We make servo drives for industrial robots and sell them through dealers who repair robots on site.
We need an AC servo motor, delivered with its pinion fitted, for the lower-arm axis of a heavy six-axis robot.

1. Output: 24 N m continuous at standstill, 60 N m peak for two seconds, 4,340 rpm, and 5 N m (2,271 W) continuous at that speed. Cogging below 0.5 N m, so that the arm creeps smoothly.
2. Supply, from the robot's cabinet: 3 x 400 V inverter on a 600 V link, 20 A continuous and 50 A peak; 24 V brake output, 1.2 A; resolver converter, 7 V at 10 kHz; thermistor input.
3. With power lost, the motor holds 40 N m by itself.
4. Seat: a 95 mm bore in a flat face, with four M10 screws on a 200 mm circle, heads on the motor's side. Fitters draw the motor off with M12 tools at the same four places.
5. Pinion: 19 teeth, module 1.25, 20 degrees, profile shift +0.3, tip 27 mm, teeth from 38.5 to 61 mm before the face. Two or three input gears share the torque. Shaft and bearings must stand the whole peak on one.
6. Gear oil stands at the seat. A leak must show outside before it reaches the winding.
7. Room: a 220 mm square centred on the shaft, 310 mm behind the face. Mass up to 32 kg.
8. IP65, air up to 40 C, no forced cooling.
9. The robot's harness, two cables in M20 x 1.5 glands, stays on the robot with its plugs on. Changing a worn brake must not shift the position sensor by more than 15 minutes of arc.
10. Transport shocks of 10 g along the shaft.
11. 3,000 motors a year.
12. We have machining, winding, presses, gear cutting, grinding and painting, with suppliers for castings, forgings, extrusions, mouldings, sintered parts, sheet metal, springs and heat treatment.

# The design

**What one gear does to the shaft**

The pinion's pitch radius is 11.875 mm. At 60 N m on one gear the tangential force is 60 / 0.011875 = 5,050 N, and across a 20 degree flank 5,380 N. I use 5,400 N. It acts 49.75 mm before the mounting face, so the front bearing belongs close behind the seals.

With bearing centres at 35 and 180 mm behind the face, the overhang is 84.75 mm and the span 145 mm. The front bearing carries 5,400 x 229.75 / 145 = 8.6 kN and the rear one 3.2 kN. A 6208 has a static rating of about 19 kN, a 6206 about 11 kN, so both stand the peak. The shaft's weak section is the front circlip groove, 37.5 mm across: 5,400 N x 75 mm gives 405 N m, or 78 MPa in bending before the notch is counted. The notch can make that 310 MPa, still under the 650 MPa yield of tempered 42CrMo4. Fatigue, there and in the pinion's shank, has to be worked out.

**The mounting screws set the frame**

An M10 head is 16 mm wide, so on the 200 mm circle it reaches in to a radius of 92 mm. A frame of 89 mm radius leaves 3 mm for it. The housing's own screws sit in four lobes between those corners. A fatter frame, though the room allows it, would bury the mounting screws.

A thinner frame loses on length. Torque goes with rotor diameter squared times length. At 140 mm across, the 97 mm stator bore shrinks to 76 mm and the 98 mm stack grows to about 158 mm. That puts the rear end 340 mm behind the face, against 310 allowed. With the 178 mm frame it ends at 280 mm.

**Torque from 50 amperes**

Both current limits ask for the same thing: 60 / 50 and 24 / 20 are each 1.2 N m an ampere. I choose twelve tooth coils and eight poles, with magnets 7 mm thick across a 1.5 mm magnetic gap. Each coil has 77 turns of 0.9 mm wire, with four coils in parallel to a phase. I estimate 1.28 N m an ampere warm, which leaves only 6% for saturation at the peak, still to be calculated. Induced voltage at full speed is estimated at 366 V with cold magnets, below the inverter's 400 V.

At 19 A and about 0.2 ohm a phase hot, the copper loses 3 x 19² x 0.2 = 217 W. With no fan, that heat must reach the wall. The winding is potted in epoxy against the housing, and 32 outside grooves add surface. At standstill one phase can make two thirds of the heat, and its temperature must be calculated for that.

Twelve slots and eight poles cog 24 times a turn. The rotor core is therefore four packs, each turned 3.75 degrees from the last, a quarter of a cog. At 4,340 rpm each 34 g magnet pulls outward with 0.0343 x 0.0435 x 454² = 308 N. Dovetail ribs, glue and a wound aramid band hold it.

**Fits that survive a hot aluminium frame**

I estimate the frame at 115 C after long running at full speed. Aluminium then outgrows steel by about 0.17 mm across the 160 mm stator. The stack is shrunk in with 0.3 mm nominal, 0.215 mm at the loosest, so it still grips.

A bearing seated straight in aluminium would gain about 0.08 mm of play on 80 mm. Both outer rings therefore sit in steel sleeves shrunk into the castings, their bores ground afterwards. At its loosest the rear sleeve has only about 0.015 mm of grip left at 115 C, so that temperature must be confirmed before release.

Flange, housing, shield and rear housing centre on 168 mm registers. The housing's two are turned after potting, true to the stator's bore.

**A pinion that a hob can finish**

Teeth cut on the shaft itself would need run-out: a 50 mm hob needs about 19 mm before it clears a 38 mm shaft. The shaft would be no more than 21 mm thick there, at about 175 MPa. A separate pinion has a 20 mm shank below its root circle, so the hob runs out freely. It can also be case-hardening steel, 16MnCr5. The shank is pressed into the shaft with 0.05 mm of interference. At a friction of 0.1 that holds about 240 N m, and an M4 screw secures it.

**Oil shows before it harms**

Two FKM lip seals run on a 38 mm hardened track. The chamber between them is drilled out to a vent in the flange. If the motor is mounted with its vent upward, oil shows only when the chamber is full; the buyer has yet to agree to turn it down.

**A brake that comes off alone**

A brake between flange and rotor would take the same 44 mm, but the rotor would have to be drawn out to change it. Oil past the inner seal would also meet it first. I put it behind the rear bearing as a complete unit.

Six springs of 255 N press on two lined faces at a mean radius of 42.5 mm: 1,530 x 0.35 x 2 x 0.0425 = 45.5 N m. With linings worn to a 0.4 mm gap the springs give 43.6 N m, and 40 N m then needs a friction value of 0.32. The coil draws 1.21 A at 20 C, and I estimate its hot pull at 2,280 N against the springs' 1,530 N. Picked spacers set the air gap to 0.2 mm.

The resolver's rotor is 30 mm across, and brake body and armature have 42 mm bores. Rear housing and brake slide off over it with both resolver settings untouched. The rear dowel, 4 mm in a 4.2 mm hole at 87.8 mm radius, lets the housing return up to 8 minutes off, or about 10 with the register's play.

**Processes for 3,000 a year**

The housing is one section from end to end, so it is a 6063 extrusion, sawn and bored. Front flange and shield are thick and carry bearings: gravity die cast A356, turned from both sides. Rear housing and connection cover are thin, with many bosses: die cast A380, with draft on every wall. One side of the rear housing is slanted. Both kinds of lamination are stamped, 196 of each to a motor. Coil formers and resolver cap are moulded. The bearing retainer and the brake's two plates are laser cut, and the brake plates are then ground. Their S235 won't quench hard, so a nitrided skin is still to be specified.

Bearings, seals, magnets, resolver, friction disc, brake coil, plugs and glands are bought.

**Leads and harness**

Stator, brake and resolver arrive with plugs on their leads. The power plug passes a 24 x 30 mm port in the shield, which a slit bung then closes. Power and brake plugs pass two windows into the connection space. The harness's plugs will not go through an M20 gland, so the glands sit in a plate that unscrews from the cover and stays on the harness. Its plugs pass a 54 x 19.5 mm entry.

**Order of building**

1. Shrink the wound stator into the hot housing, pot it, then turn the registers.
2. Press pinion, balance rings and warm core packs, with their magnets already glued in, onto the shaft. Add band, rear bearing and brake hub.
3. Clamp the front bearing in the flange, press the flange onto the rotor, then fit circlip and inner seal.
4. Guide the rotor into the stator. Add shield, bung, brake and rear housing.
5. Set the resolver, fix the plugs, and close the cover. The outer seal and vent go in last.

**Check against the brief**

- Output and cogging: to be tested. The torque constant, voltage and heating are estimates.
- Supply: brake current missed, 29 W / 24 V = 1.21 A at 20 C and more when colder, so the coil must be wound for less and tested cold; resolver met, 7 V at 10 kHz; three PTC thermistors in series, their type to be confirmed by the buyer; motor current to be tested.
- Holding: not yet shown. 45.5 N m calculated, 43.6 N m when worn; friction to be tested, spring tolerance and settling to be worked out.
- Seat: spigot and hole circle as asked. M10 screws pass the flange's M12 threads with only a few tenths of a millimetre to spare, so both hole patterns need position tolerances to suit, and the fit on the robot's face is to be tested. The face has a groove for an O-ring of 3 mm cord, which does not come with the motor and must be fitted at installation.
- Pinion: tooth data and position met, tip 27 mm, teeth 38.5 to 61 mm before the face. Shaft and bearings stand 5,400 N, fatigue aside. The teeth would not last with the peak always on one gear; they rely on sharing. Their flanks stay as hobbed after hardening, so noise and life are to be tested.
- Leak path: provided; to be tested in each mounting attitude.
- Room: met, 280 of 310 mm behind the face and 96 of 110 mm from the axis at the vent.
- Mass: met, 27.5 of 32 kg.
- IP65 and cooling: to be tested. At 115 C the frame needs a touch warning, which isn't in the model yet.
- Harness: plate and entry provided; the passage of its plugs is to be tested. Sensor shift: met, about 10 of 15 minutes, if the dowel's hole stays below 4.3 mm.
- Shock: a rotor of about 7 kg at 10 g puts 690 N on the clamped front bearing; the whole motor is to be tested.
- Volume: the processes suit 3,000 a year; capacity is to be proved.

design.py (build123d, millimetres) builds the pieces and their assembly, and ends with product, the parts list, where each made piece names the folder of its shop programs. Its other words: bodies: what moves as one, the first standing still; joins: how the copies of a body hold; joints: a tree, each at 0 in the pose drawn; after: joints that move first; flexible: thin and springy; stops: copies that meet at the end of a range; springs: their two ends; cables: drawn only; order: each copy with the way it comes from, and how far; show: about six seconds of the product at work; stands: false if it is held, hung or bolted down; mounted: what a wall, door or bench holds; part_of: the larger machine; in_place: wound, tied or threaded where it sits; yearly: how many are made in a year; spec: the ratings, loads, sizes and flows of such a product; drives: what moves each axis; tools: tool points with their payload; tolerances: datums, sizes and fits that matter, by piece. Part 1 of 3:

FILE: design.py
"""AC servo motor with pinion, for the lower-arm axis of a heavy industrial robot.

Twelve tooth coils, eight poles, a spring-applied brake and a resolver. Pieces are built with Z
along the shaft toward the rear and Y up. Names that start with Z_ are stations: millimetres
behind the mounting face.
"""

import functools
from math import acos, cos, degrees, pi, radians, sin, sqrt, tan

from build123d import *


# Frame
HALF = 178 / 2
LOBE_W, LOBE_R, LOBE_ROOT_R = 108, 8, 8
FLANGE_L, HOUSING_L, SHIELD_L, REAR_L = 35, 158, 17, 51
Z_HOUSING = FLANGE_L
Z_SHIELD = Z_HOUSING + HOUSING_L
Z_REAR = Z_SHIELD + SHIELD_L
DRAFT = 1
REGISTER_D, REGISTER_L, REGISTER_PLAY, REGISTER_DEPTH = 168, 7, 0.01, 9  # H6 on js6: the registers centre the rotor and the resolver
O_RING_D, O_RING_CORD, O_GROOVE_W, O_GROOVE_AT = 165, 2, 3, 2
TIE_OFFSET, TIE_OUT = 46.5, 82  # M10 at 20 N m: 10 kN each, and 25 MPa in the thin wall beside the thread
TIE_HOLE_D, TIE_THREAD_L, REAR_HOLE_D = 10.5, 24, 9
FRONT_TIES = [(-TIE_OFFSET, TIE_OUT), (TIE_OUT, TIE_OFFSET), (TIE_OFFSET, -TIE_OUT), (-TIE_OUT, -TIE_OFFSET)]
SHIELD_TIES = [(sx * TIE_OUT, sy * TIE_OFFSET) for sx, sy in ((1, 1), (-1, 1), (-1, -1), (1, -1))]
REAR_TIES = [(sx * 44, sy * 79) for sx, sy in ((1, 1), (-1, 1), (-1, -1), (1, -1))]
DOWEL_AT, DOWEL_D, DOWEL_L, DOWEL_HOLE_L = (-49.5, -72.5), 4, 12, 6.5
DOWEL_FREE_D = 4.2  # the dowels are fast in flange and shield, and only clock the two housings
AXIS_HEIGHT = TIE_OUT + 8

# Front flange
EAR_T, FLAT_HALF, EAR_SLANT, EAR_R = 14, 47.5, 12.5, 15
CHEEK_W, CHEEK_L, CHEEK_R = 118, 28, 5
BOLT_CIRCLE, BOLT_THREAD_D, BOLT_MOUTH_D = 200, 12, 13
SPIGOT_D, SPIGOT_L, RECESS_D, SEAL_BOSS_D = 95, 10, 85, 63.5
RECESS_DEPTH = 7
FACE_GROOVE_ID, FACE_GROOVE_OD, FACE_GROOVE_DEPTH = 102, 110, 2.3  # for a 3 mm cord, ISO 3601
NOTCH_W, NOTCH_DEPTH = 19, 25
FLANGE_FLOOR, FLANGE_ROOM_D, HUB_D, RIB_W, RIB_TOP = 12, 154, 104, 13, 28
SEAL_SHAFT_D, OUTER_SEAL_D, OUTER_SEAL_W, Z_OUTER_SEAL = 38, 58, 8, -9
CHAMBER_D, INNER_SEAL_D, INNER_SEAL_W, Z_INNER_SEAL = 56, 55, 7, 14
THROAT_D = 53  # the front circlip passes on its mounting cone
Z_VENT, VENT_SEAT, VENT_HEX, VENT_WASHER_T = 11, HALF - 0.5, 17, 1
VENT_SEAT_D, VENT_THREAD_L, VENT_BORE_D = 18, 9, 5

# Bearings
FRONT_BEARING, REAR_BEARING = (40, 80, 18), (30, 62, 16)  # 6208 and 6206
BALL_SHARE = 0.3  # a ball's diameter, as a share of outside less bore
Z_FRONT_BEARING, Z_REAR_BEARING = 26, 172
Z_RETAINER = Z_FRONT_BEARING + FRONT_BEARING[2]
RETAINER_NIP = 0.25  # the bearing stands this proud of the hub, 0.07 at the least, and the screws spring the retainer down over it
Z_POSTS = Z_RETAINER - RETAINER_NIP
Z_WAVE_SPRING, WAVE_SPRING_H = Z_REAR_BEARING + REAR_BEARING[2], 2.5
ABUTMENT_D, LIP_D, REAR_FLOAT = 70, 54, 0.02
SLEEVE_WALL, SLEEVE_L = 4, 17.5  # steel seats for both outer rings
FRONT_SLEEVE_FIT, REAR_SLEEVE_FIT = 0.15, 0.12  # h6 in H6: the castings grip the sleeves to 135 C
FRONT_SLEEVE_D, REAR_SLEEVE_D = (bearing[1] + 2 * SLEEVE_WALL for bearing in (FRONT_BEARING, REAR_BEARING))
RETAINER_D, RETAINER_T, RETAINER_SCREW_R, RETAINER_SCREWS, RETAINER_THREAD_L = 128, 4.76, 56, 4, 14
RETAINER_PLAY, RETAINER_PILOT_L = 0.4, 1.5
SUNK_HOLE_D, SUNK_HEAD_D = 5.5, 11.2  # ISO 10642 M5

# Housing
GROOVE_FIRST, GROOVE_PITCH, GROOVES, GROOVE_W, GROOVE_ROOT_D = 19.2, 6, 4, 4.76, 178.6
SHOULDER_D = 156
SHRINK, STATOR_BAND = 0.3, 0.06  # the sheets lie within this band each way and the seat is H6: it grips them to 135 C

# Stator
SLOTS, FIRST_TOOTH = 12, 15
SHEET_T, SHEETS = 0.5, 196  # EN 10106; stacks are pressed and gauged to their height, with a sheet more or fewer as the strip runs
STACK = SHEETS * SHEET_T
Z_STACK = 66
Z_STACK_END = Z_STACK + STACK
STATOR_D, STATOR_BORE = 160, 97
TOOTH_W, SHOE_AT, YOKE_AT, SLOT_MOUTH, SLOT_R = 15, 50.5, 69, 3.5, 1
PEG_D, PEG_L, PEG_R, PEGS, WELD_NOTCH_D = 3, 3, 73.5, 6, 4
PEG_PLAY, PEG_TAPER = 0.4, 0.3  # the play takes up the scatter of the former's shrinkage
LINER_T, CUFF = 0.4, 3  # the liners stand out of the stack by a cuff, which is the creepage path from wire to iron
WEDGE_T, WEDGE_FROM, SEPARATOR_T = 0.5, 8.6, 0.8  # a wedge laps each edge of its liner by 3.2
FORMER_D, FORMER_BORE, CROWN, FORMER_H, FORMER_WALL = 153, 97.4, 1.5, 13.5, 1.8
FORMER_WEB = CUFF + CROWN
INNER_WALL_W, OUTER_WALL_W = 21, 28
COIL_FROM, COIL_TO, COIL_END, NEEDLE_LANE = SHOE_AT + 1, YOKE_AT - 1, 8, SLOT_MOUTH  # the lane is for a needle 2.5 wide
Z_COIL_TOP = Z_STACK_END + FORMER_WEB + COIL_END
FRONT_POTTING_L, REAR_POTTING_L = 15, 19
STAR_TRACK, TRACKS, SENSOR_TRACK = 52.8, (56, 59.5, 63), 66.3
PHASE_ANGLES, THERMISTOR_ANGLES = (45, 75, 105), (105, 135, 165)
LEAD_R, LEAD_ANGLES, SENSOR_LEAD_ANGLE = 69.5, (45, 50, 40), 55.5
CRIMP_L, CRIMP_W, CRIMP_H = 7, 5, 4.5
PHASE_D, LINK_D, BRAKE_WIRE_D, SENSE_D = 3.6, 2.2, 1.5, 1

# Rotor
POLES, MAGNET_L, MAGNET_T, MAGNET_W, DOVETAIL = 8, 24, 7, 28, 8
PACKS, COGS = 4, 24  # each pack is turned a quarter of a cog from the last, which cancels the cogging
PACK_SHEETS, SKEW = SHEETS // PACKS, 360 / COGS / PACKS
CORE_KEY_L, CORE_KEYWAY_TO, CORE_KEYWAY_PLAY = 90, 27.3, 0.05
CORE_KEYWAYS = [180 / POLES + (k - (PACKS - 1) / 2) * SKEW + k * 360 / PACKS for k in range(PACKS)]  # one for each pack
CORE_D, CORE_BORE, CORE_RIB_D, CORE_FIT = 80, 48, 86, 0.05
CORE_BAND = 0.04  # the punched bore lies within this each way
LIGHT_HOLE_D, LIGHT_HOLE_R = 7, 31
INDEX_HOLE_D, INDEX_HOLE_R = 3, 35  # one hole, for the pin that clocks the sheets in a pack and the pack on the shaft
ROTOR_D, GLUE = 95, 0.05
RING_D, RING_T, RING_FIT = 93, 5, 0.06

# Shaft and pinion
Z_COLLAR, COLLAR_L, NECK_D, Z_NECK, Z_SEAL_TRACK = -38.5, 8.5, 34, -27, -17.5
PINION_L, PINION_TEETH, PINION_MODULE, PINION_SHIFT, PINION_TURN = 22.5, 19, 1.25, 0.3, 96
PINION_FACE_D, PINION_HOLE_D = 20, 7.5
BACKLASH = 0.08
SHANK_D, SHANK_L, SHANK_FIT, SOCKET_L = 20, 26, 0.05, 27.5  # the loosest fit holds 200 N m
PINION_SEAT, PINION_THREAD_L = 11, 8.5
SEAT_FIT, STOP_D, STOP_L = 0.01, 55, 6  # ground to js5, the bearing seats lie within k6
FRONT_CLIP, REAR_CLIP, HUB_CLIP = (37.5, 1.75, 1.85), (28.6, 1.5, 1.6), (23.9, 1.2, 1.3)  # DIN 471 groove, ring, groove width
Z_HUB, HUB_BORE, HUB_FIT, HUB_L, HUB_NECK_D = 193, 25, 0.02, 20, 38
HUB_TEETH, HUB_MODULE, HUB_TEETH_L = 24, 2, 11
KEY_W, KEY_H, KEY_L, KEY_DEPTH, KEYWAY_TO = 8, 7, 18, 4, 15.8  # DIN 6885 A
TAIL_D, TAIL_THREAD_D, TAIL_PITCH, Z_SHAFT_END = 22, 12, 1.25, 274

SHIELD_NOTCH_W, SHIELD_LUG = 18, 5.5
Z_SHIELD_PLATE, Z_BRAKE = 185, 194
SHIELD_HUB_D, SHIELD_ROOM_D = 86, 153
PORT_ANGLE, PORT_AT, PORT_W, PORT_L, PORT_R = 48, 62.5, 24, 30, 5  # the power plug passes this port on its leads
PORT_STEP, PORT_STEP_DEPTH = 2, 3
GROMMET_WALL, GROMMET_LIP = 1, 0.8
BRAKE_PILOT_PLAY, BRAKE_PILOT_L, BRAKE_DOWEL_AT = 0.1, 2.5, (0, -57)
BRAKE_D, BRAKE_BORE, BRAKE_BODY_L, BRAKE_PITCH_R, BRAKE_SCREWS = 130, 42, 25, 56.5, 3
COUNTER_T, COUNTER_BORE, DISC_D, DISC_T, ARMATURE_T = 4.5, 68, 100, 7, 7.6
DISC_BORE = 45.5  # its teeth stay clear of the hobbed root fillets of the hub
BRAKE_GAP = 0.2  # set within 0.03 on the bench: the spacers are ground in steps of 0.05, and picked to suit the measured stack
Z_DISC = Z_BRAKE + COUNTER_T
Z_ARMATURE = Z_DISC + DISC_T
Z_BRAKE_BODY = Z_ARMATURE + ARMATURE_T + BRAKE_GAP
SPACER_D, SPACER_SEAT_D, SPACER_SEAT_DEPTH, GUIDE_D, GUIDE_MOUTH_D, BRAKE_HOLE_D = 9.8, 9.9, 2, 10, 11, 6.6
SPACER_L = DISC_T + ARMATURE_T + BRAKE_GAP + SPACER_SEAT_DEPTH
UNIT_THREAD_L = 10.5
Z_BRAKE_END = Z_BRAKE_BODY + BRAKE_BODY_L
BRAKE_HEAD_D, BRAKE_HEAD_DEPTH = 11, 8
COIL_ROOM_ID, COIL_ROOM_OD, COIL_ROOM_L, BRAKE_LEAD_D, BRAKE_LEAD_ANGLE = 68, 98, 17, 6, 290
SPRING_ANGLES = (30, 90, 150, 210, 270, 330)
SPRING_D, SPRING_WIRE, SPRING_COILS, SPRING_FREE, SPRING_POCKET_D, SPRING_POCKET_L = 10, 2, 6, 25, 10.5, 20
SPRING_L = SPRING_POCKET_L + BRAKE_GAP

# Rear housing
SLANT_FROM, SLANT_TO, SEAM = 24, 66, 0.7
REAR_DRAFT, CORE_DRAFT, REAR_WALL, SLANT_WALL = 0.75, 2, 4, 3
FLOOR_AT, RIM_T, BOSS_L, PLUG_BOSS_L, COVER_BOSS_L = 40, 3, 6, 2, 10
Z_FLOOR = Z_REAR + FLOOR_AT
REAR_REGISTER_STOCK = 0.4
SIDE_POCKET = [(86, 21.5, 2.4), (86, 50.5, 4.5), (71.5, 50.5, 2.4)]  # x, y and radius of each corner
SCREW_POCKET = [(21.5, 86, 2.4), (45, 86, 2.4), (45, 74.4, 2.4)]
RIDGE_CORE_H = 7  # the core rises this far into the ridge behind the slant
WINDOW_AT, WINDOW_W, WINDOW_H, WINDOW_R, WINDOW_DRAFT = (15.5, 51), 26, 32, 5, 4  # power and brake plugs pass these on their leads
RIM_GAP_W = 80  # the gland plate passes the rim here, and the harness leaves

# Resolver, plugs and cover
RESOLVER_D, RESOLVER_FLANGE_D, RESOLVER_FLANGE_T, RESOLVER_ROTOR_D, RESOLVER_BORE = 52.4, 56, 2.5, 30, 12.7
Z_RESOLVER, RESOLVER_L = 241, 26
CLAMP_R, CLAMP_ANGLES, CLAMP_T, CLAMP_NIP = 31.5, (60, 180, 300), 1.5, 0.1
CAP_WALL, CAP_GRIP, CAP_PLAY, CAP_STEP, CAP_ROOM = 1.5, 5, 0.3, 2.4, 1
# Each plug: the middle of its mouth, columns, rows, pitch, length, and the side of its foot. All mouths look to -X, with 25 or more free before them.
POWER_PLUG, SIGNAL_PLUG, BRAKE_PLUG = ((-14.5, 48.5), 2, 2, 7.62, 25, 1), ((-20, -42), 3, 3, 4.2, 18, 1), ((-15, -55.5), 2, 1, 4.2, 12, -1)
PLUG_RIM, PLUG_LIFT, PLUG_FOOT, PLUG_FOOT_W, PLUG_SCREW_X = 0.9, 1.5, 3, 7, (-4, -10.5)
POD_W, POD_PINS = 6, (10.5, 15)  # the power plug's two small contacts
EARTH_AT, LUG_T, LUG_L, LUG_BARREL_D, LUG_TURN, EARTH_WASHER_T = (25, 21.5), 1, 11, 5.6, 97, 0.5
OVERALL_L = 341
GASKET_T, FOOT_H, FOOT_D = 3, 2, 9  # the cover's feet stop it when the foam is squeezed by a third
Z_COVER = Z_FLOOR + FOOT_H
COVER_H = Z_COLLAR - PINION_L + OVERALL_L - Z_COVER
DOME_R, DOME_FROM, DOME_TO, DOME_CORNER, COVER_WALL = 78, -54, 33, 14, 3
BRIM_R, BRIM_FROM, BRIM_TO = 82.5, -68, 47
COVER_SCREWS = [(x, side * y) for x, y in ((-60.5, 44), (39.5, 62)) for side in (-1, 1)]
COVER_HOLE_D, COVER_THREAD_L = 5.5, 8.5  # blind, since they lie outside the seal
GLAND_D, GLAND_PITCH, GLAND_HEX, GLAND_Y, GLAND_Z = 20, 1.5, 22, 15, 14.25
PAD_FACE, PAD_WALL, PAD_W, ENTRY_W, ENTRY_H, ENTRY_R = -57.5, 7.5, 76, 54, 19.5, 5  # the harness's plugs pass the entry
GLAND_PLATE_H, GLAND_PLATE_T, PLATE_GASKET_T, PLATE_GASKET_SQUEEZE, SEAL_WASHER_T = 26, 6.35, 1.5, 0.25, 1
PLATE_SCREWS, PLATE_HOLE_D = [(y, z) for y in (-33, 33) for z in (-7.5, 7.5)], 4.5

COARSE = {3: 0.5, 4: 0.7, 5: 0.8, 6: 1, 8: 1.25, 10: 1.5, 12: 1.75}
CAP_HEADS = {3: (5.5, 2.5), 4: (7, 3), 5: (8.5, 4), 6: (10, 5), 8: (13, 6), 10: (16, 8)}  # ISO 4762: head, key
UP = (Align.CENTER, Align.CENTER, Align.MIN)
DOWN = (Align.CENTER, Align.CENTER, Align.MAX)


# ---------------------------------------------------------------- sketches that several pieces share


def polar(r, angle):
    return r * cos(radians(angle)), r * sin(radians(angle))


def lean(height, draft=DRAFT):
    """How far a drafted wall moves in over that height."""
    return height * tan(radians(draft))


def half_section(points):
    """The section to revolve about Z, from corners (r, z) or (r, z, fillet)."""
    with BuildSketch(Plane.XZ) as section:
        Polygon(*[p[:2] for p in points], align=None)
        for r, z, radius in (p for p in points if len(p) == 3):
            fillet(section.vertices().sort_by_distance((r, z, 0))[0], radius)
    return section.sketch


def ring_section(bore, outside, length, edge):
    """A plain ring's section with its four edges broken."""
    a, b = bore / 2, outside / 2
    return [(a, edge), (a + edge, 0), (b - edge, 0), (b, edge), (b, length - edge), (b - edge, length), (a + edge, length), (a, length - edge)]


def lobed(z=0, inset=0, width=LOBE_W, corner=LOBE_R, slant=0):
    """The frame's outline: a circle with four lobes. With a slant, the lobes fall away as the ears do."""
    r, w, corner, root = HALF - inset, width / 2 - inset, corner - inset, LOBE_ROOT_R + inset
    flat = FLAT_HALF - lean(inset, slant / 2) if slant else w - corner
    centre = Vector(w - corner, r - lean(w - corner - flat, slant) - corner / cos(radians(slant)))
    hollow = Vector(w + root, sqrt((r + root) ** 2 - (w + root) ** 2))
    foot = hollow * (r / (r + root))
    with BuildLine() as side:
        shoulder = centre + Vector(polar(corner, 90 - slant))
        if slant:
            Line((flat, r), shoulder)
        RadiusArc(shoulder, (w, centre.Y), corner)
        Line((w, centre.Y), (w, hollow.Y))
        RadiusArc((w, hollow.Y), foot, -root)
        mirror(about=Plane((0, 0, 0), z_dir=(1, -1, 0)))
        RadiusArc(foot, (foot.Y, foot.X), r)
        Line((-flat, r), (flat, r))
    with BuildSketch(Plane.XY.offset(z)) as outline:
        make_face([edge.rotate(Axis.Z, turn) for turn in (0, 90, 180, 270) for edge in side.edges()])
    return outline.sketch


def gear_outline(module, teeth, shift=0, backlash=BACKLASH, addendum=1, dedendum=1.25):
    """Involute teeth with a pressure angle of 20 degrees, the first one on +X."""
    pitch_r, alpha = module * teeth / 2, radians(20)
    base, tip, root = pitch_r * cos(alpha), pitch_r + module * (addendum + shift), pitch_r - module * (dedendum - shift)
    involute = lambda a: tan(a) - a
    thickness = module * (pi / 2 + 2 * shift * tan(alpha)) - backlash
    half = lambda r: degrees(thickness / (2 * pitch_r) + involute(alpha) - involute(acos(min(base / r, 1))))
    radii = [root + (tip - root) * k / 5 for k in range(6)]
    with BuildSketch() as outline:
        with BuildLine():
            for angle in (360 * k / teeth for k in range(teeth)):
                Spline([polar(r, angle - half(r)) for r in radii])
                RadiusArc(polar(tip, angle - half(tip)), polar(tip, angle + half(tip)), -tip)
                Spline([polar(r, angle + half(r)) for r in reversed(radii)])
                RadiusArc(polar(root, angle + half(root)), polar(root, angle + 360 / teeth - half(root)), -root)
        make_face()
    return outline.sketch


def register_profile(z, way):
    """A register spigot from its root at z to its tip, with O-ring groove and lead-in, as (r, z)."""
    r, groove = (REGISTER_D - REGISTER_PLAY) / 2, O_RING_D / 2
    steps = [(r, 0), (r, O_GROOVE_AT), (groove, O_GROOVE_AT), (groove, O_GROOVE_AT + O_GROOVE_W), (r, O_GROOVE_AT + O_GROOVE_W), (r, REGISTER_L - 0.8), (r - 0.8, REGISTER_L)]
    return [(r, z + way * along) for r, along in steps]


def drill_section(d, depth, point=140):
    """A drilled hole from z = 0 to its full depth, with the drill's point beyond."""
    return half_section([(0, 0), (d / 2, 0), (d / 2, depth), (0, depth + d / 2 / tan(radians(point / 2)))])


@functools.cache
def drilled(d, depth):
    with BuildPart() as hole:
        revolve(drill_section(d, depth), Axis.Z)
    return hole.part


@functools.cache
def dowel_hole():
    """Reamed H7 along +Z, with its drilled hole a little deeper."""
    with BuildPart() as hole:
        add(drilled(DOWEL_D - 0.2, DOWEL_HOLE_L + 0.6))
        Cylinder(DOWEL_D / 2, DOWEL_HOLE_L, align=UP)
    return hole.part


@functools.cache
def tapped(d, depth, pitch=None):
    """A blind thread along +Z, with its tap drill three pitches deeper."""
    pitch = pitch or COARSE[d]
    with BuildPart() as hole:
        add(drilled(round(d - pitch + 0.01, 1), depth + 3 * pitch))
        Cylinder(d / 2, depth, align=UP)
    return hole.part


def facing_front(z):
    """A plane at z for features that run toward the front; X and Y keep their places through mirrored()."""
    return Plane((0, 0, z), x_dir=(1, 0, 0), z_dir=(0, 0, -1))


def mirrored(places):
    return [(x, -y) for x, y in places]


# ---------------------------------------------------------------- frame


def ear_outline(z=0, inset=0):
    """The mounting face: a square whose sides fall away toward rounded corners."""
    r, flat = HALF - inset, FLAT_HALF - lean(inset, EAR_SLANT / 2)
    corner = (r + lean(flat, EAR_SLANT)) / (1 + lean(1, EAR_SLANT))
    side = [Vector(corner, corner), Vector(flat, r), Vector(-flat, r)]
    with BuildSketch(Plane.XY.offset(z)) as outline:
        Polygon(*[p.rotate(Axis.Z, turn) for turn in (0, 90, 180, 270) for p in side], align=None)
        fillet([v for v in outline.vertices() if abs(abs(v.X) - abs(v.Y)) < 1], EAR_R - inset)
    return outline.sketch


def notch_outline():
    """The four open notches for the flange screws."""
    with BuildSketch() as notches:
        with PolarLocations(0, 4):
            with Locations((TIE_OUT + NOTCH_W / 2, TIE_OFFSET)):
                SlotCenterToCenter(NOTCH_W, NOTCH_W)
    return notches.sketch


Z_THROAT, FRONT_SLEEVE_SEAT_R, RETAINER_PILOT_R = Z_INNER_SEAL + INNER_SEAL_W, FRONT_SLEEVE_D / 2, (RETAINER_D + RETAINER_PLAY) / 2
Z_POST_TOPS = Z_POSTS + RETAINER_PILOT_L
# Both seals go in from the front, the bearing from the rear. Each outline runs from its mouth to the throat.
SEAL_BORE = [
    (OUTER_SEAL_D / 2 + 0.5, -SPIGOT_L), (OUTER_SEAL_D / 2, Z_OUTER_SEAL), (OUTER_SEAL_D / 2, Z_OUTER_SEAL + OUTER_SEAL_W),
    (CHAMBER_D / 2, Z_OUTER_SEAL + OUTER_SEAL_W), (CHAMBER_D / 2, Z_INNER_SEAL - 1), (INNER_SEAL_D / 2, Z_INNER_SEAL),
    (INNER_SEAL_D / 2, Z_THROAT), (THROAT_D / 2, Z_THROAT)]
BEARING_BORE = [
    (RETAINER_PILOT_R + 0.5, Z_POST_TOPS), (RETAINER_PILOT_R, Z_POST_TOPS - 0.5), (RETAINER_PILOT_R, Z_POSTS),
    (FRONT_SLEEVE_SEAT_R + 0.8, Z_POSTS), (FRONT_SLEEVE_SEAT_R, Z_POSTS - 0.8), (FRONT_SLEEVE_SEAT_R, Z_FRONT_BEARING),
    (ABUTMENT_D / 2, Z_FRONT_BEARING), (ABUTMENT_D / 2, Z_THROAT + 2), (THROAT_D / 2, Z_THROAT + 2)]
SPIGOT = [(SPIGOT_D / 2 - 0.8, -SPIGOT_L), (SPIGOT_D / 2, 0.8 - SPIGOT_L), (SPIGOT_D / 2, 0)]  # 95 h7


def flange_recess(stock=0):
    """The cast trough between spigot and seal boss."""
    floor, out = RECESS_DEPTH - SPIGOT_L, lean(stock, 8)
    return half_section([(SEAL_BOSS_D / 2 - out, -SPIGOT_L - stock), (RECESS_D / 2 + out, -SPIGOT_L - stock),
                         (RECESS_D / 2 - lean(RECESS_DEPTH, 8), floor, 3), (SEAL_BOSS_D / 2 + lean(RECESS_DEPTH, 8), floor, 3)])


@functools.cache
def flange_room():
    """The cast room behind the plate, round the bearing hub and its four ribs."""
    top = Z_RETAINER + 4
    depth = top - FLANGE_FLOOR
    with BuildPart() as room:
        revolve(half_section([(HUB_D / 2, FLANGE_FLOOR, 4), (FLANGE_ROOM_D / 2, FLANGE_FLOOR, 4),
                              (FLANGE_ROOM_D / 2 + lean(depth, CORE_DRAFT), top), (HUB_D / 2 - lean(depth, CORE_DRAFT), top)]), Axis.Z)
        with BuildSketch(Plane.XY.offset(FLANGE_FLOOR - 1)):
            with PolarLocations((HUB_D + FLANGE_ROOM_D) / 4, RETAINER_SCREWS):
                Rectangle((FLANGE_ROOM_D - HUB_D) / 2 + 10, RIB_W)
        extrude(amount=RIB_TOP - FLANGE_FLOOR + 1, taper=CORE_DRAFT, mode=Mode.SUBTRACT)
        with BuildSketch(Plane.XY.offset(FLANGE_FLOOR - 1)):
            with PolarLocations(RETAINER_SCREW_R, RETAINER_SCREWS):
                SlotCenterToCenter(12, RIB_W + 3)
        extrude(amount=depth + 2, taper=CORE_DRAFT, mode=Mode.SUBTRACT)
    return room.part


@functools.cache
def flange_body():
    """Plate and cheeks as cast, from the mounting face to the housing."""
    cheeks = ((EAR_T, CHEEK_W), (CHEEK_L, CHEEK_W), (FLANGE_L, LOBE_W))
    with BuildPart() as body:
        loft([ear_outline(), ear_outline(EAR_T, lean(EAR_T))], ruled=True)
        loft([lobed(z, lean(z), width, CHEEK_R, EAR_SLANT) for z, width in cheeks], ruled=True)
    return body.part


def make_front_flange():
    with BuildPart() as flange:
        add(flange_body())
        revolve(half_section([(0, -SPIGOT_L), *SPIGOT, (0, 0)]), Axis.Z)
        rear = [(HUB_D / 2 + 20, FLANGE_L + REGISTER_L), (HUB_D / 2 + 20, Z_POST_TOPS), (0, Z_POST_TOPS)]
        revolve(half_section([(0, FLANGE_L), *register_profile(FLANGE_L, 1), *rear]), Axis.Z)
        add(flange_room(), mode=Mode.SUBTRACT)
        revolve(flange_recess(), Axis.Z, mode=Mode.SUBTRACT)
        revolve(half_section([(0, -SPIGOT_L), *SEAL_BORE, *reversed(BEARING_BORE), (0, Z_POST_TOPS)]), Axis.Z, mode=Mode.SUBTRACT)
        with BuildSketch():
            Circle(FACE_GROOVE_OD / 2)
            Circle(FACE_GROOVE_ID / 2, mode=Mode.SUBTRACT)
        extrude(amount=FACE_GROOVE_DEPTH, mode=Mode.SUBTRACT)
        extrude(notch_outline(), NOTCH_DEPTH, mode=Mode.SUBTRACT)
        with Locations(*FRONT_TIES):
            Cylinder(TIE_HOLE_D / 2, FLANGE_L, align=UP, mode=Mode.SUBTRACT)
        with PolarLocations(BOLT_CIRCLE / 2, 4, 45):  # M12 for removal tools; M10 mounting screws pass
            Cylinder(BOLT_THREAD_D / 2, EAR_T, align=UP, mode=Mode.SUBTRACT)
            Cone(BOLT_MOUTH_D / 2, BOLT_MOUTH_D / 2 - 1, 1, align=UP, mode=Mode.SUBTRACT)
        with Locations(facing_front(Z_POSTS)), PolarLocations(RETAINER_SCREW_R, RETAINER_SCREWS):
            add(tapped(5, RETAINER_THREAD_L), mode=Mode.SUBTRACT)
        with Locations(facing_front(FLANGE_L)), Locations(*mirrored([DOWEL_AT])):
            add(dowel_hole(), mode=Mode.SUBTRACT)
        with Locations(Plane((0, VENT_SEAT, Z_VENT), z_dir=(0, -1, 0))):
            Cylinder(VENT_SEAT_D / 2, 2, align=DOWN, mode=Mode.SUBTRACT)
            add(tapped(10, VENT_THREAD_L, 1), mode=Mode.SUBTRACT)
            Cylinder(VENT_BORE_D / 2, VENT_SEAT - CHAMBER_D / 2 + 1, align=UP, mode=Mode.SUBTRACT)
    return flange.part


# The centres of a lobe's round-bottomed grooves, as (across, out): all of them end on one circle.
GROOVE_CENTRES = [(across, sqrt(((GROOVE_ROOT_D + GROOVE_W) / 2) ** 2 - across**2))
                  for across in sorted(side * (GROOVE_FIRST + k * GROOVE_PITCH) for side in (1, -1) for k in range(GROOVES))]


def housing_outline(groove_w=GROOVE_W):
    """The housing's outside, with eight cooling grooves in each lobe."""
    with BuildSketch() as outline:
        add(lobed())
        with PolarLocations(0, 4), Locations(*[(out + 10, across) for across, out in GROOVE_CENTRES]):
            SlotCenterToCenter(20, groove_w, mode=Mode.SUBTRACT)
    return outline.sketch


def register_bore(z, way):
    """The bore that takes a register spigot, from its mouth at z inward, as (r, z)."""
    r = REGISTER_D / 2
    return [(r + 0.6, z), (r, z + way * 1.5), (r, z + way * REGISTER_DEPTH)]


SEAT_R = (STATOR_D - SHRINK) / 2
HOUSING_FRONT_BORE = [*register_bore(0, 1), (SHOULDER_D / 2, REGISTER_DEPTH), (SHOULDER_D / 2, Z_STACK - Z_HOUSING)]
HOUSING_REAR_BORE = [*register_bore(HOUSING_L, -1), (SEAT_R + 0.6, HOUSING_L - REGISTER_DEPTH), (SEAT_R, HOUSING_L - REGISTER_DEPTH - 2), (SEAT_R, Z_STACK - Z_HOUSING)]


def make_housing():
    """Its registers are turned to size last, true to the bore of the potted stator."""
    with BuildPart() as housing:
        extrude(housing_outline(), HOUSING_L)
        revolve(half_section([(0, 0), *HOUSING_FRONT_BORE, *reversed(HOUSING_REAR_BORE), (0, HOUSING_L)]), Axis.Z, mode=Mode.SUBTRACT)
        for face, ties, dowels in ((Plane.XY, FRONT_TIES, [DOWEL_AT]), (facing_front(HOUSING_L), SHIELD_TIES, mirrored([DOWEL_AT]))):
            with Locations(face):
                with Locations(*ties):
                    add(tapped(10, TIE_THREAD_L), mode=Mode.SUBTRACT)
                with Locations(*dowels):
                    add(drilled(DOWEL_FREE_D, DOWEL_HOLE_L), mode=Mode.SUBTRACT)
    return housing.part


# The shield's origin lies in the face that meets the housing.
PLATE_FRONT, PLATE_REAR, HUB_FRONT = Z_SHIELD_PLATE - Z_SHIELD, Z_BRAKE - Z_SHIELD, Z_REAR_BEARING - Z_SHIELD
LIP_AT, REAR_SEAT_R = Z_WAVE_SPRING + WAVE_SPRING_H - Z_SHIELD, REAR_SLEEVE_D / 2
SHIELD_BORE = [(REAR_SEAT_R + 0.8, HUB_FRONT), (REAR_SEAT_R, HUB_FRONT + 0.8), (REAR_SEAT_R, LIP_AT), (LIP_D / 2, LIP_AT), (LIP_D / 2, PLATE_REAR)]
SHIELD_HUB = [(SHIELD_HUB_D / 2 + lean(PLATE_FRONT - HUB_FRONT, CORE_DRAFT), PLATE_FRONT, 4), (SHIELD_HUB_D / 2, HUB_FRONT)]
BRAKE_PILOT_R, PILOT_TOP = (BRAKE_D + BRAKE_PILOT_PLAY) / 2, PLATE_REAR + BRAKE_PILOT_L
SHIELD_ROOM = [(SHIELD_ROOM_D / 2 + 1, SHIELD_L + REGISTER_L), (SHIELD_ROOM_D / 2, PILOT_TOP, 1.2)]
BRAKE_PILOT = [(BRAKE_PILOT_R + 0.6, PILOT_TOP), (BRAKE_PILOT_R, PILOT_TOP - 0.6), (BRAKE_PILOT_R, PLATE_REAR)]


def port_outline(z=0, step=0):
    """The port for the stator's leads; its step is longer at both ends."""
    with BuildSketch(Plane.XY.offset(z)) as port:
        with PolarLocations(PORT_AT, 1, PORT_ANGLE):
            RectangleRounded(PORT_W, PORT_L + 2 * step, PORT_R)
    return port.sketch


def shield_notch_outline():
    """The four corner notches for the shield's screws."""
    with BuildSketch() as notches:
        for x, y in SHIELD_TIES:
            with Locations((x + SHIELD_NOTCH_W / 2 * x / TIE_OUT, y + SHIELD_NOTCH_W / 2 * y / TIE_OFFSET)):
                RectangleRounded(2 * SHIELD_NOTCH_W, 2 * SHIELD_NOTCH_W, SHIELD_NOTCH_W / 2)
    return notches.sketch


def make_bearing_shield():
    front = [*register_profile(0, -1), (REGISTER_D / 2 - 1.8, PLATE_FRONT), *SHIELD_HUB]
    with BuildPart() as shield:
        loft([lobed(), lobed(SHIELD_L, lean(SHIELD_L))], ruled=True)
        revolve(half_section([(0, 0), *front, (0, HUB_FRONT)]), Axis.Z)
        revolve(half_section([(0, SHIELD_L), *register_profile(SHIELD_L, 1), (0, SHIELD_L + REGISTER_L)]), Axis.Z)
        revolve(half_section([(0, SHIELD_L + REGISTER_L), *SHIELD_ROOM, *BRAKE_PILOT, *reversed(SHIELD_BORE), (0, HUB_FRONT)]), Axis.Z, mode=Mode.SUBTRACT)
        with BuildSketch(Plane.XY.offset(SHIELD_LUG)):
            add(shield_notch_outline())
        extrude(amount=SHIELD_L, mode=Mode.SUBTRACT)
        with Locations(*SHIELD_TIES):
            Hole(TIE_HOLE_D / 2)
        with Locations(*REAR_TIES):
            Hole(8 / 2)
        with Locations(DOWEL_AT, BRAKE_DOWEL_AT):
            Hole(DOWEL_D / 2)
        with PolarLocations(BRAKE_PITCH_R, BRAKE_SCREWS):
            Hole(6 / 2)
        extrude(port_outline(PLATE_FRONT), PILOT_TOP - PLATE_FRONT, mode=Mode.SUBTRACT)
        extrude(port_outline(PLATE_REAR - PORT_STEP_DEPTH, PORT_STEP), PORT_STEP_DEPTH + BRAKE_PILOT_L, mode=Mode.SUBTRACT)
    return shield.part


def sleeve_section(bore, outside, fit):
    """Its lead-in for the casting lies at z = 0, that for the bearing at the other end."""
    a, b = bore / 2, (outside + fit) / 2
    return [(a, 0), (b - 0.6, 0), (b, 1.2), (b, SLEEVE_L), (a + 0.6, SLEEVE_L), (a, SLEEVE_L - 1)]


# The bores are sized last: they are ground once the sleeves are shrunk in.
FRONT_SLEEVE = sleeve_section(FRONT_BEARING[1], FRONT_SLEEVE_D, FRONT_SLEEVE_FIT)
REAR_SLEEVE = sleeve_section(REAR_BEARING[1] + REAR_FLOAT, REAR_SLEEVE_D, REAR_SLEEVE_FIT)


def make_front_sleeve():
    with BuildPart() as sleeve:
        revolve(half_section(FRONT_SLEEVE), Axis.Z)
    return sleeve.part


def make_rear_sleeve():
    with BuildPart() as sleeve:
        revolve(half_section(REAR_SLEEVE), Axis.Z)
    return sleeve.part


BUNG_L = PLATE_REAR - PLATE_FRONT


def bung_holes():
    """One hole for each phase lead, and one for both sensor leads."""
    with BuildPart() as holes:
        with Locations(*[polar(LEAD_R, angle) for angle in LEAD_ANGLES]):
            Cylinder(PHASE_D / 2 + 0.1, BUNG_L, align=UP)
        with Locations(polar(LEAD_R, SENSOR_LEAD_ANGLE)):
            Cylinder(SENSE_D + 0.3, BUNG_L, align=UP)
    return holes.part


def make_lead_bung():
    """It holds the stator's leads in the shield's port and keeps brake dust out; the brake holds it on its step."""
    # Each hole is slit to the outer side after moulding
    with BuildPart() as bung:
        extrude(port_outline(), BUNG_L)
        extrude(port_outline(BUNG_L - PORT_STEP_DEPTH, PORT_STEP), PORT_STEP_DEPTH)
        with BuildSketch():
            with PolarLocations(PORT_AT - 3.5, 1, PORT_ANGLE):
                RectangleRounded(PORT_W - 13, PORT_L - 6, 2.5)
        extrude(amount=BUNG_L - PORT_STEP_DEPTH, taper=DRAFT, mode=Mode.SUBTRACT)
        add(bung_holes(), mode=Mode.SUBTRACT)
    return bung.part


def slant_plane(inset=0):
    """The slanted left side of the rear housing, facing outward."""
    return Plane((HALF, 0, SLANT_FROM), z_dir=(REAR_L - SLANT_FROM, 0, HALF - SLANT_TO)).offset(-inset)


def plug_face(plug):
    """Width and height of a plug's mouth."""
    _, columns, rows, pitch, *_ = plug
    return columns * pitch + 2 * PLUG_RIM, rows * pitch + 2 * PLUG_RIM


def plug_screws(plug):
    """The screw holes in a plug's foot, measured from its mouth."""
    return [(x, plug[-1] * (plug_face(plug)[0] + PLUG_FOOT_W) / 2) for x in PLUG_SCREW_X]


PLUG_SCREWS = [(plug[0][0] + x, plug[0][1] + y) for plug in (POWER_PLUG, SIGNAL_PLUG, BRAKE_PLUG) for x, y in plug_screws(plug)]
# Holes tapped through the rear housing's floor, all within the seal: thread and places
FLOOR_THREADS = {4: [EARTH_AT], 3: [*(polar(CLAMP_R, angle) for angle in CLAMP_ANGLES), *PLUG_SCREWS]}
CEILING = FLOOR_AT - REAR_WALL
BOSS_FRONT, RESOLVER_BOSS_FRONT = CEILING - BOSS_L, CEILING - 4
RESOLVER_POCKET_R = (RESOLVER_D + 0.02) / 2


def floor_boss(r, front):
    """A boss under the rear housing's floor, with draft and a root radius."""
    with BuildPart() as boss:
        revolve(half_section([(0, front), (r, front), (r + 0.5, CEILING, 0.8), (r + 2, CEILING), (r + 2, CEILING + 1), (0, CEILING + 1)]), Axis.Z)
    return boss.part


def corner_pockets():
    """Eight cored pockets that keep the corners of the lobes thin."""
    with BuildPart() as pockets:
        for corners in (SIDE_POCKET, SCREW_POCKET[::-1]):
            with BuildSketch(Plane.XY.offset(-1)) as pocket:
                Polygon(*[corner[:2] for corner in corners], align=None)
                for x, y, radius in corners:
                    fillet(pocket.vertices().sort_by_distance((x, y, 0))[0], radius)
            extrude(amount=CEILING + 1, taper=CORE_DRAFT)
        mirror(about=Plane.XZ)
        mirror(about=Plane.YZ)
    return pockets.part


@functools.cache
def rear_room():
    """The cast room round the brake, less the bosses that hang from the floor."""
    r = REGISTER_D / 2 - REAR_REGISTER_STOCK
    with BuildPart() as ridge:
        with BuildSketch(Plane.XY.offset(CEILING - 3)):
            Circle(r - lean(CEILING, CORE_DRAFT) - 0.5)
            split(bisect_by=Plane.YZ.offset(SLANT_TO))
        extrude(amount=RIDGE_CORE_H + 3, taper=CORE_DRAFT)
    with BuildPart() as room:
        revolve(half_section([(0, -1), (r + lean(1, CORE_DRAFT), -1), (r - lean(CEILING, CORE_DRAFT), CEILING, 2), (0, CEILING)]), Axis.Z)
        add(floor_boss(RESOLVER_POCKET_R + 3, RESOLVER_BOSS_FRONT), mode=Mode.SUBTRACT)
        for d, places in FLOOR_THREADS.items():
            for place in places:
                with Locations(place):
                    add(floor_boss(d / 2 + 2, CEILING - PLUG_BOSS_L if place in PLUG_SCREWS else BOSS_FRONT), mode=Mode.SUBTRACT)
        with Locations(*COVER_SCREWS):
            add(floor_boss(5, CEILING - COVER_BOSS_L), mode=Mode.SUBTRACT)
        add([corner_pockets(), ridge.part])
        split(bisect_by=slant_plane(SLANT_WALL), keep=Keep.BOTTOM)
    return room.part


@functools.cache
def rear_body():
    """The rear housing as cast, with its sunk floor and the two lead windows, before any bore."""
    rim = REAR_L - FLOOR_AT
    with BuildPart() as tray:
        loft([lobed(FLOOR_AT, RIM_T), lobed(REAR_L + 1, RIM_T - lean(rim + 1, CORE_DRAFT))], ruled=True)
        split(bisect_by=Plane((SLANT_TO - RIM_T, 0, REAR_L), z_dir=(1, 0, -lean(1, CORE_DRAFT))), keep=Keep.BOTTOM)
    with BuildPart() as body:
        loft([lobed(), lobed(REAR_L, lean(REAR_L, REAR_DRAFT))], ruled=True)
        split(bisect_by=slant_plane(), keep=Keep.BOTTOM)
        add(tray.part, mode=Mode.SUBTRACT)
        with BuildSketch(Plane.XY.offset(FLOOR_AT)):
            with Locations((-HALF, 0)):
                Rectangle(4 * RIM_T, RIM_GAP_W)
        extrude(amount=rim + 1, taper=-2 * CORE_DRAFT, mode=Mode.SUBTRACT)
        add(rear_room(), mode=Mode.SUBTRACT)
        with BuildSketch(Plane.XY.offset(FLOOR_AT)):
            with Locations(WINDOW_AT, *mirrored([WINDOW_AT])):
                RectangleRounded(WINDOW_W, WINDOW_H, WINDOW_R)
        extrude(amount=-REAR_WALL - 0.5, taper=WINDOW_DRAFT, mode=Mode.SUBTRACT)
    return body.part


def make_rear_housing():
    with BuildPart() as seam:
        Box(2 * HALF + 2, 2 * HALF + 2, SEAM + 0.2, align=UP)
        loft([lobed(0, SEAM), lobed(SEAM + 0.2, -0.2)], ruled=True, mode=Mode.SUBTRACT)
    with BuildPart() as rear:
        add(rear_body())
        add(seam.part, mode=Mode.SUBTRACT)
        revolve(half_section([(0, 0), *register_bore(0, 1), (0, REGISTER_DEPTH)]), Axis.Z, mode=Mode.SUBTRACT)
        Hole(RESOLVER_POCKET_R)
        with Locations(*REAR_TIES):
            Cylinder(REAR_HOLE_D / 2, FLOOR_AT, align=UP, mode=Mode.SUBTRACT)
        with Locations(DOWEL_AT):
            add(drilled(DOWEL_FREE_D, DOWEL_HOLE_L), mode=Mode.SUBTRACT)
        for d, places in FLOOR_THREADS.items():
            with Locations(*places):
                Hole(d / 2)
        with Locations(facing_front(FLOOR_AT)), Locations(*COVER_SCREWS):
            add(tapped(5, COVER_THREAD_L), mode=Mode.SUBTRACT)
    return rear.part


def cover_outline(r, x0, x1, corner, inset=0, z=0):
    """A circle with two flats and round corners."""
    with BuildSketch(Plane.XY.offset(z)) as outline:
        Circle(r - inset, mode=Mode.ADD)
        with Locations(((x0 + x1) / 2, 0)):
            Rectangle(x1 - x0 - 2 * inset, 2 * r + 2, mode=Mode.INTERSECT)
        fillet(outline.vertices(), corner - inset)
    return outline.sketch


def dome_outline(inset=0, z=0):
    return cover_outline(DOME_R, DOME_FROM, DOME_TO, DOME_CORNER, inset, z)


def brim_outline(inset=0, z=0):
    return cover_outline(BRIM_R, BRIM_FROM, BRIM_TO, 8, inset, z)


@functools.cache
def cover_room():
    height = COVER_H - COVER_WALL
    with BuildPart() as room:
        extrude(dome_outline(COVER_WALL), height, taper=CORE_DRAFT)
        fillet(room.edges().group_by(Axis.Z)[-1], 1)
    return room.part


@functools.cache
def cover_body():
    """The cover as cast: brim, dome, four feet and the pad for the gland plate."""
    with BuildPart() as body:
        extrude(dome_outline(), COVER_H, taper=CORE_DRAFT)
        fillet(body.edges().group_by(Axis.Z)[-1], 3)
        with BuildSketch():
            with Locations((PAD_FACE - 1.3 + 5, 0)):
                RectangleRounded(10, PAD_W, 3)
        extrude(amount=COVER_H - 0.5, taper=CORE_DRAFT)
        extrude(brim_outline(), COVER_WALL, taper=4)
        add(cover_room(), mode=Mode.SUBTRACT)
        with Locations(*COVER_SCREWS):
            Cone(FOOT_D / 2 - 0.15, FOOT_D / 2, FOOT_H, align=DOWN)
            Hole(COVER_HOLE_D / 2)
    return body.part


def on_pad(out=0):
    """A plane before the cover's pad, with its origin in the middle of the entry; it looks outward, and its X lies along the pad."""
    return Plane((PAD_FACE - out, 0, GLAND_Z), x_dir=(0, 1, 0), z_dir=(-1, 0, 0))

def make_connection_cover():
    with BuildPart() as cover:
        add(cover_body())
        with Locations(on_pad()):
            Box(PAD_W + 1, 2 * COVER_H, PAD_FACE - BRIM_FROM + 1, align=UP, mode=Mode.SUBTRACT)
            with Locations(*PLATE_SCREWS):
                Cylinder(4 / 2, PAD_WALL, align=DOWN, mode=Mode.SUBTRACT)
        with BuildSketch(on_pad()):
            RectangleRounded(ENTRY_W, ENTRY_H, ENTRY_R)
        extrude(amount=-PAD_WALL, mode=Mode.SUBTRACT)
    return cover.part


def gland_plate_outline():
    with BuildSketch() as outline:
        RectangleRounded(PAD_W, GLAND_PLATE_H, 3)
        with Locations(*PLATE_SCREWS):
            Circle(PLATE_HOLE_D / 2, mode=Mode.SUBTRACT)
    return outline.sketch


def make_gland_plate():
    """It stays on the robot's harness when the motor is changed."""
    with BuildPart() as plate:
        extrude(gland_plate_outline(), GLAND_PLATE_T)
        with Locations((-GLAND_Y, 0), (GLAND_Y, 0)):
            Hole(GLAND_D / 2)  # M20 x 1.5, EN 60423
    return plate.part


def plate_gasket_outline():
    with BuildSketch() as outline:
        add(gland_plate_outline())
        RectangleRounded(ENTRY_W, ENTRY_H, ENTRY_R, mode=Mode.SUBTRACT)
    return outline.sketch


def make_plate_gasket():
    with BuildPart() as gasket:
        extrude(plate_gasket_outline(), PLATE_GASKET_T)
    return gasket.part


# The cap's origin lies in its rim.
Z_CAP = Z_RESOLVER + RESOLVER_L - 1 - CAP_GRIP
CAP_BORE_R, CAP_DEPTH = (RESOLVER_D - 2 + CAP_PLAY) / 2, Z_SHAFT_END + CAP_ROOM - Z_CAP
CAP_INSIDE = [(CAP_BORE_R + 0.4, 0), (CAP_BORE_R, 2), (CAP_BORE_R, CAP_GRIP), (CAP_BORE_R - CAP_STEP, CAP_GRIP), (CAP_BORE_R - CAP_STEP - 0.3, CAP_DEPTH, 1), (0, CAP_DEPTH)]


def make_resolver_cap():
    """It keeps the harness off the shaft's end and its nut, and is bonded on once the resolver is set."""
    r, top = CAP_BORE_R + CAP_WALL, CAP_DEPTH + CAP_WALL
    outside = [(0, top), (r - CAP_STEP - 0.3, top, 2.5), (r - CAP_STEP, CAP_GRIP + CAP_WALL, 0.5), (r, CAP_GRIP + CAP_WALL, 0.8), (r + 0.2, 0)]
    with BuildPart() as cap:
        revolve(half_section([*CAP_INSIDE, *outside]), Axis.Z)
    return cap.part


def gasket_outline():
    with BuildSketch() as outline:
        add(brim_outline(-0.5))
        add(dome_outline(COVER_WALL), mode=Mode.SUBTRACT)
        with Locations(*COVER_SCREWS):
            Circle(FOOT_D / 2 + 0.1, mode=Mode.SUBTRACT)
    return outline.sketch


def make_cover_gasket():
    with BuildPart() as gasket:
        extrude(gasket_outline(), GASKET_T)
    return gasket.part


def make_bearing_retainer():
    with BuildPart() as retainer:
        Cylinder(RETAINER_D / 2, RETAINER_T, align=UP)
        Hole(ABUTMENT_D / 2)
        with Locations((0, 0, RETAINER_T)), PolarLocations(RETAINER_SCREW_R, RETAINER_SCREWS):
            CounterSinkHole(SUNK_HOLE_D / 2, SUNK_HEAD_D / 2, counter_sink_angle=90)
    return retainer.part


# ---------------------------------------------------------------- stator


def slot_outline(inset=0, mouth=SLOT_MOUTH):
    """The slot that follows the tooth on +X, open toward the bore by its mouth."""
    half = 180 / SLOTS
    side, shoe, yoke = TOOTH_W / 2 + inset, SHOE_AT + inset, YOKE_AT - inset
    corners = [Vector(shoe, lean(shoe, half)), Vector(shoe, side), Vector(yoke, side), Vector(yoke, lean(yoke, half))]
    across = [Vector(p.X, -p.Y).rotate(Axis.Z, 2 * half) for p in (corners[2], corners[1])]
    with BuildSketch() as slot:
        Polygon(*corners, *across, align=None)
        fillet([slot.vertices().sort_by_distance(p)[0] for p in (*corners[1:3], *across)], SLOT_R - inset)
        if mouth:
            with PolarLocations(SHOE_AT, 1, half):
                Rectangle(10, mouth)
    return slot.sketch


def stator_outline():
    with BuildSketch() as sheet:
        Circle(STATOR_D / 2)
        Circle(STATOR_BORE / 2, mode=Mode.SUBTRACT)
        with PolarLocations(0, SLOTS):
            add(slot_outline(), mode=Mode.SUBTRACT)
        with PolarLocations(PEG_R, PEGS):
            Circle(PEG_D / 2, mode=Mode.SUBTRACT)
        with PolarLocations(STATOR_D / 2, PEGS, 360 / SLOTS):  # for the weld seams
            Circle(WELD_NOTCH_D / 2, mode=Mode.SUBTRACT)
    return sheet.sketch


def make_stator_lamination():
    with BuildPart() as sheet:
        extrude(stator_outline(), SHEET_T)
    return sheet.part


def liner_outline():
    with BuildSketch() as outline:
        add(slot_outline(mouth=0))
        add(slot_outline(LINER_T), mode=Mode.SUBTRACT)
    return outline.sketch


def make_slot_liner():
    with BuildPart() as liner:
        extrude(liner_outline(), STACK + 2 * CUFF)
    return liner.part


def wedge_outline():
    """A T: its wings shut the slot's mouth, and its stem stands in the needle's lane, between two phases."""
    half, under = 180 / SLOTS, SHOE_AT + LINER_T
    over = under + WEDGE_T
    wing = [Vector(under, WEDGE_FROM), Vector(over, WEDGE_FROM)]
    other = [Vector(p.X, -p.Y).rotate(Axis.Z, 2 * half) for p in reversed(wing)]
    foot, top = over / cos(radians(half)) - 0.3, (YOKE_AT - LINER_T) / cos(radians(half)) - 0.3
    with BuildSketch() as outline:
        Polygon(*wing, (over, lean(over, half)), *other, (under, lean(under, half)), align=None)
        with PolarLocations((foot + top) / 2, 1, half):
            Rectangle(top - foot, SEPARATOR_T)
    return outline.sketch


WEDGE_OUT = FORMER_WEB + COIL_END


def make_slot_wedge():
    """It is pushed in after winding, and is as long as the coils."""
    with BuildPart() as wedge:
        extrude(wedge_outline(), STACK + 2 * WEDGE_OUT)
    return wedge.part


WALL_DRAFT = 0.75


@functools.cache
def former_tooth():
    """What stands on the former over the tooth on +X: the crown that the wire bends over, and a wall with a stop at each end of the coil."""
    inner, outer = SHOE_AT - FORMER_WALL + 0.2, YOKE_AT + FORMER_WALL
    posts = ((inner, SHOE_AT - 0.1, INNER_WALL_W), (inner + 0.5, COIL_FROM, TOOTH_W - 4), (COIL_TO, outer - 0.5, TOOTH_W - 4), (YOKE_AT + 0.1, outer, OUTER_WALL_W))
    with BuildPart() as tooth:
        with BuildSketch(Plane.YZ.offset(SHOE_AT - 0.5)) as crown:
            with Locations((0, CUFF)):
                Rectangle(TOOTH_W, CROWN, align=(Align.CENTER, Align.MIN))
            fillet(crown.vertices().group_by(Axis.Y)[-1], CROWN - 0.1)
        extrude(amount=YOKE_AT - SHOE_AT + 1)
        for x0, x1, width in posts:
            with BuildSketch(Plane.XY.offset(CUFF)):
                with Locations(((x0 + x1) / 2, 0)):
                    RectangleRounded(x1 - x0, width, 0.5)
            extrude(amount=FORMER_H - CUFF, taper=WALL_DRAFT)
    return tooth.part


def former_pockets():
    """They core the teeth from the side that lies on the stack."""
    with BuildPart() as pockets:
        with BuildSketch():
            with PolarLocations((SHOE_AT + YOKE_AT) / 2, SLOTS):
                RectangleRounded(YOKE_AT - SHOE_AT - 3, TOOTH_W - 5, 1.5)
        extrude(amount=FORMER_WEB - 2.2, taper=CORE_DRAFT)
    return pockets.part


def make_coil_former():
    """It lies on the stack at z = 0, and its pegs go down into the yoke. It has the slots of the sheets, and backs the liners' cuffs."""
    with BuildPart() as former:
        with BuildSketch():
            Circle(FORMER_D / 2)
            Circle(FORMER_BORE / 2, mode=Mode.SUBTRACT)
            with PolarLocations(0, SLOTS):
                add(slot_outline(), mode=Mode.SUBTRACT)
        extrude(amount=CUFF)
        with PolarLocations(0, SLOTS):
            add(former_tooth())
        add(former_pockets(), mode=Mode.SUBTRACT)
        with PolarLocations(PEG_R, PEGS):
            Cone((PEG_D - PEG_PLAY - PEG_TAPER) / 2, (PEG_D - PEG_PLAY) / 2, PEG_L, align=DOWN)
    return former.part


@functools.cache
def make_coil():
    """77 turns of one 0.9 mm wire, needle wound round the tooth on +X and centred on the stack; copper fills 47% of it."""
    length, half = STACK + 2 * FORMER_WEB, 180 / SLOTS
    with BuildPart() as coil:
        for at in (COIL_FROM, COIL_TO):
            with BuildSketch(Plane.YZ.offset(at)):
                RectangleRounded(2 * lean(at, half) - NEEDLE_LANE / cos(radians(half)), length + 2 * COIL_END, at / 8)
        loft(ruled=True)
        with BuildSketch(Plane.YZ):
            RectangleRounded(TOOTH_W + 2 * LINER_T, length, CROWN)
        extrude(amount=YOKE_AT, mode=Mode.SUBTRACT)
    return coil.part


def make_thermistor():
    with BuildPart() as bead:
        Box(3, 8, 2.4, align=UP)
        fillet(bead.edges().filter_by(Axis.Y), 0.8)
    return bead.part


def make_lead_crimp():
    with BuildPart() as crimp:
        Box(CRIMP_L, CRIMP_W, CRIMP_H, align=UP)
        fillet(crimp.edges().filter_by(Axis.Z), 0.8)
    return crimp.part


def make_potting(outside, length, beads=(), crimps=()):
    """Resin cast under vacuum between a mandrel and the housing. It embeds the end turns and leads their heat to the wall."""
    # One fill makes both ends; what soaks the coils and fills the slots between them is weighed with them but not drawn
    top = FORMER_WEB + COIL_END
    with BuildPart() as resin:
        with BuildSketch(Plane.XY.offset(CUFF)):
            Circle(outside / 2)
            Circle(STATOR_BORE / 2, mode=Mode.SUBTRACT)
        extrude(amount=length - CUFF)
        with PolarLocations(0, SLOTS):
            add(former_tooth(), mode=Mode.SUBTRACT)
            add(make_coil().moved(Pos(0, 0, -STACK / 2)), mode=Mode.SUBTRACT)
        with BuildSketch():
            with PolarLocations(0, SLOTS):
                add(wedge_outline())
        extrude(amount=WEDGE_OUT, mode=Mode.SUBTRACT)
        for angle in beads:
            with Locations((0, 0, top)), PolarLocations(SENSOR_TRACK, 1, angle - FIRST_TOOTH):
                add(make_thermistor(), mode=Mode.SUBTRACT)
        for angle in crimps:
            with Locations((0, 0, FORMER_H)), PolarLocations(LEAD_R, 1, angle - FIRST_TOOTH):
                add(make_lead_crimp(), mode=Mode.SUBTRACT)
    return resin.part


def make_front_potting():
    return make_potting(SHOULDER_D, FRONT_POTTING_L)


def make_rear_potting():
    return make_potting(2 * SEAT_R, REAR_POTTING_L, THERMISTOR_ANGLES, LEAD_ANGLES)


# ---------------------------------------------------------------- rotor


def magnet_outline(gap=0):
    """An arc on +X whose sides lean in, so that the ribs of the core trap it."""
    r, w = CORE_D / 2, MAGNET_W / 2 + gap
    foot = sqrt(r**2 - w**2)
    with BuildSketch() as arc:
        Circle(r + MAGNET_T)
        Circle(r, mode=Mode.SUBTRACT)
        far = w - lean(MAGNET_T + 5, DOVETAIL)
        Polygon((foot, -w), (foot + MAGNET_T + 5, -far), (foot + MAGNET_T + 5, far), (foot, w), align=None, mode=Mode.INTERSECT)
    return arc.sketch


def rotor_outline():
    with BuildSketch() as sheet:
        Circle(CORE_RIB_D / 2)
        with PolarLocations(0, POLES):
            add(magnet_outline(GLUE), mode=Mode.SUBTRACT)
        Circle(CORE_BORE / 2, mode=Mode.SUBTRACT)
        for angle in CORE_KEYWAYS:
            Rectangle(CORE_KEYWAY_TO, KEY_W + CORE_KEYWAY_PLAY, angle, align=(Align.MIN, Align.CENTER), mode=Mode.SUBTRACT)
        with PolarLocations(LIGHT_HOLE_R, POLES):
            Circle(LIGHT_HOLE_D / 2, mode=Mode.SUBTRACT)
        with PolarLocations(INDEX_HOLE_R, 1, 180 / POLES):
            Circle(INDEX_HOLE_D / 2, mode=Mode.SUBTRACT)
    return sheet.sketch


def make_rotor_lamination():
    with BuildPart() as sheet:
        extrude(rotor_outline(), SHEET_T)
    return sheet.part


def make_magnet():
    with BuildPart() as magnet:
        extrude(magnet_outline(), MAGNET_L)
    return magnet.part


def make_rotor_band():
    with BuildPart() as band:
        Cylinder(ROTOR_D / 2, STACK, align=UP)
        Hole(CORE_D / 2 + MAGNET_T)
    return band.part


RING_BORE = CORE_BORE + CORE_FIT - RING_FIT
BALANCE_RING = ring_section(RING_BORE, RING_D, RING_T, 0.5)


def make_balance_ring():
    with BuildPart() as ring:
        revolve(half_section(BALANCE_RING), Axis.Z)
    return ring.part


# The shaft's origin lies in the mounting face. Each half of its outline runs from an end to the stop collar.
TRACK_R, FRONT_SEAT_R, CORE_SEAT_R = SEAL_SHAFT_D / 2, (FRONT_BEARING[0] + SEAT_FIT) / 2, (CORE_BORE + CORE_FIT) / 2
BACK_SEAT_R, HUB_SEAT_R, RESOLVER_SEAT_R = (REAR_BEARING[0] + SEAT_FIT) / 2, (HUB_BORE + HUB_FIT) / 2, (RESOLVER_BORE - 0.02) / 2
Z_FRONT_RING, Z_REAR_RING = Z_STACK - RING_T, Z_STACK_END
Z_FRONT_LAND, Z_NUT = Z_INNER_SEAL + INNER_SEAL_W + 0.5, Z_RESOLVER + RESOLVER_L
SHAFT_FRONT = [
    (TRACK_R - 1.5, Z_COLLAR), (TRACK_R, Z_COLLAR + 1.5), (TRACK_R, Z_COLLAR + COLLAR_L), (NECK_D / 2, Z_NECK),
    (NECK_D / 2, Z_SEAL_TRACK - 1), (TRACK_R - 0.6, Z_SEAL_TRACK - 1), (TRACK_R, Z_SEAL_TRACK), (TRACK_R, Z_FRONT_LAND),
    (FRONT_SEAT_R, Z_FRONT_LAND + 1), (FRONT_SEAT_R, Z_RETAINER), (23.5, Z_RETAINER), (24, Z_RETAINER + 0.5),
    (24, Z_FRONT_RING - STOP_L), (STOP_D / 2 - 0.5, Z_FRONT_RING - STOP_L), (STOP_D / 2, Z_FRONT_RING - STOP_L + 0.5), (STOP_D / 2, Z_FRONT_RING)]
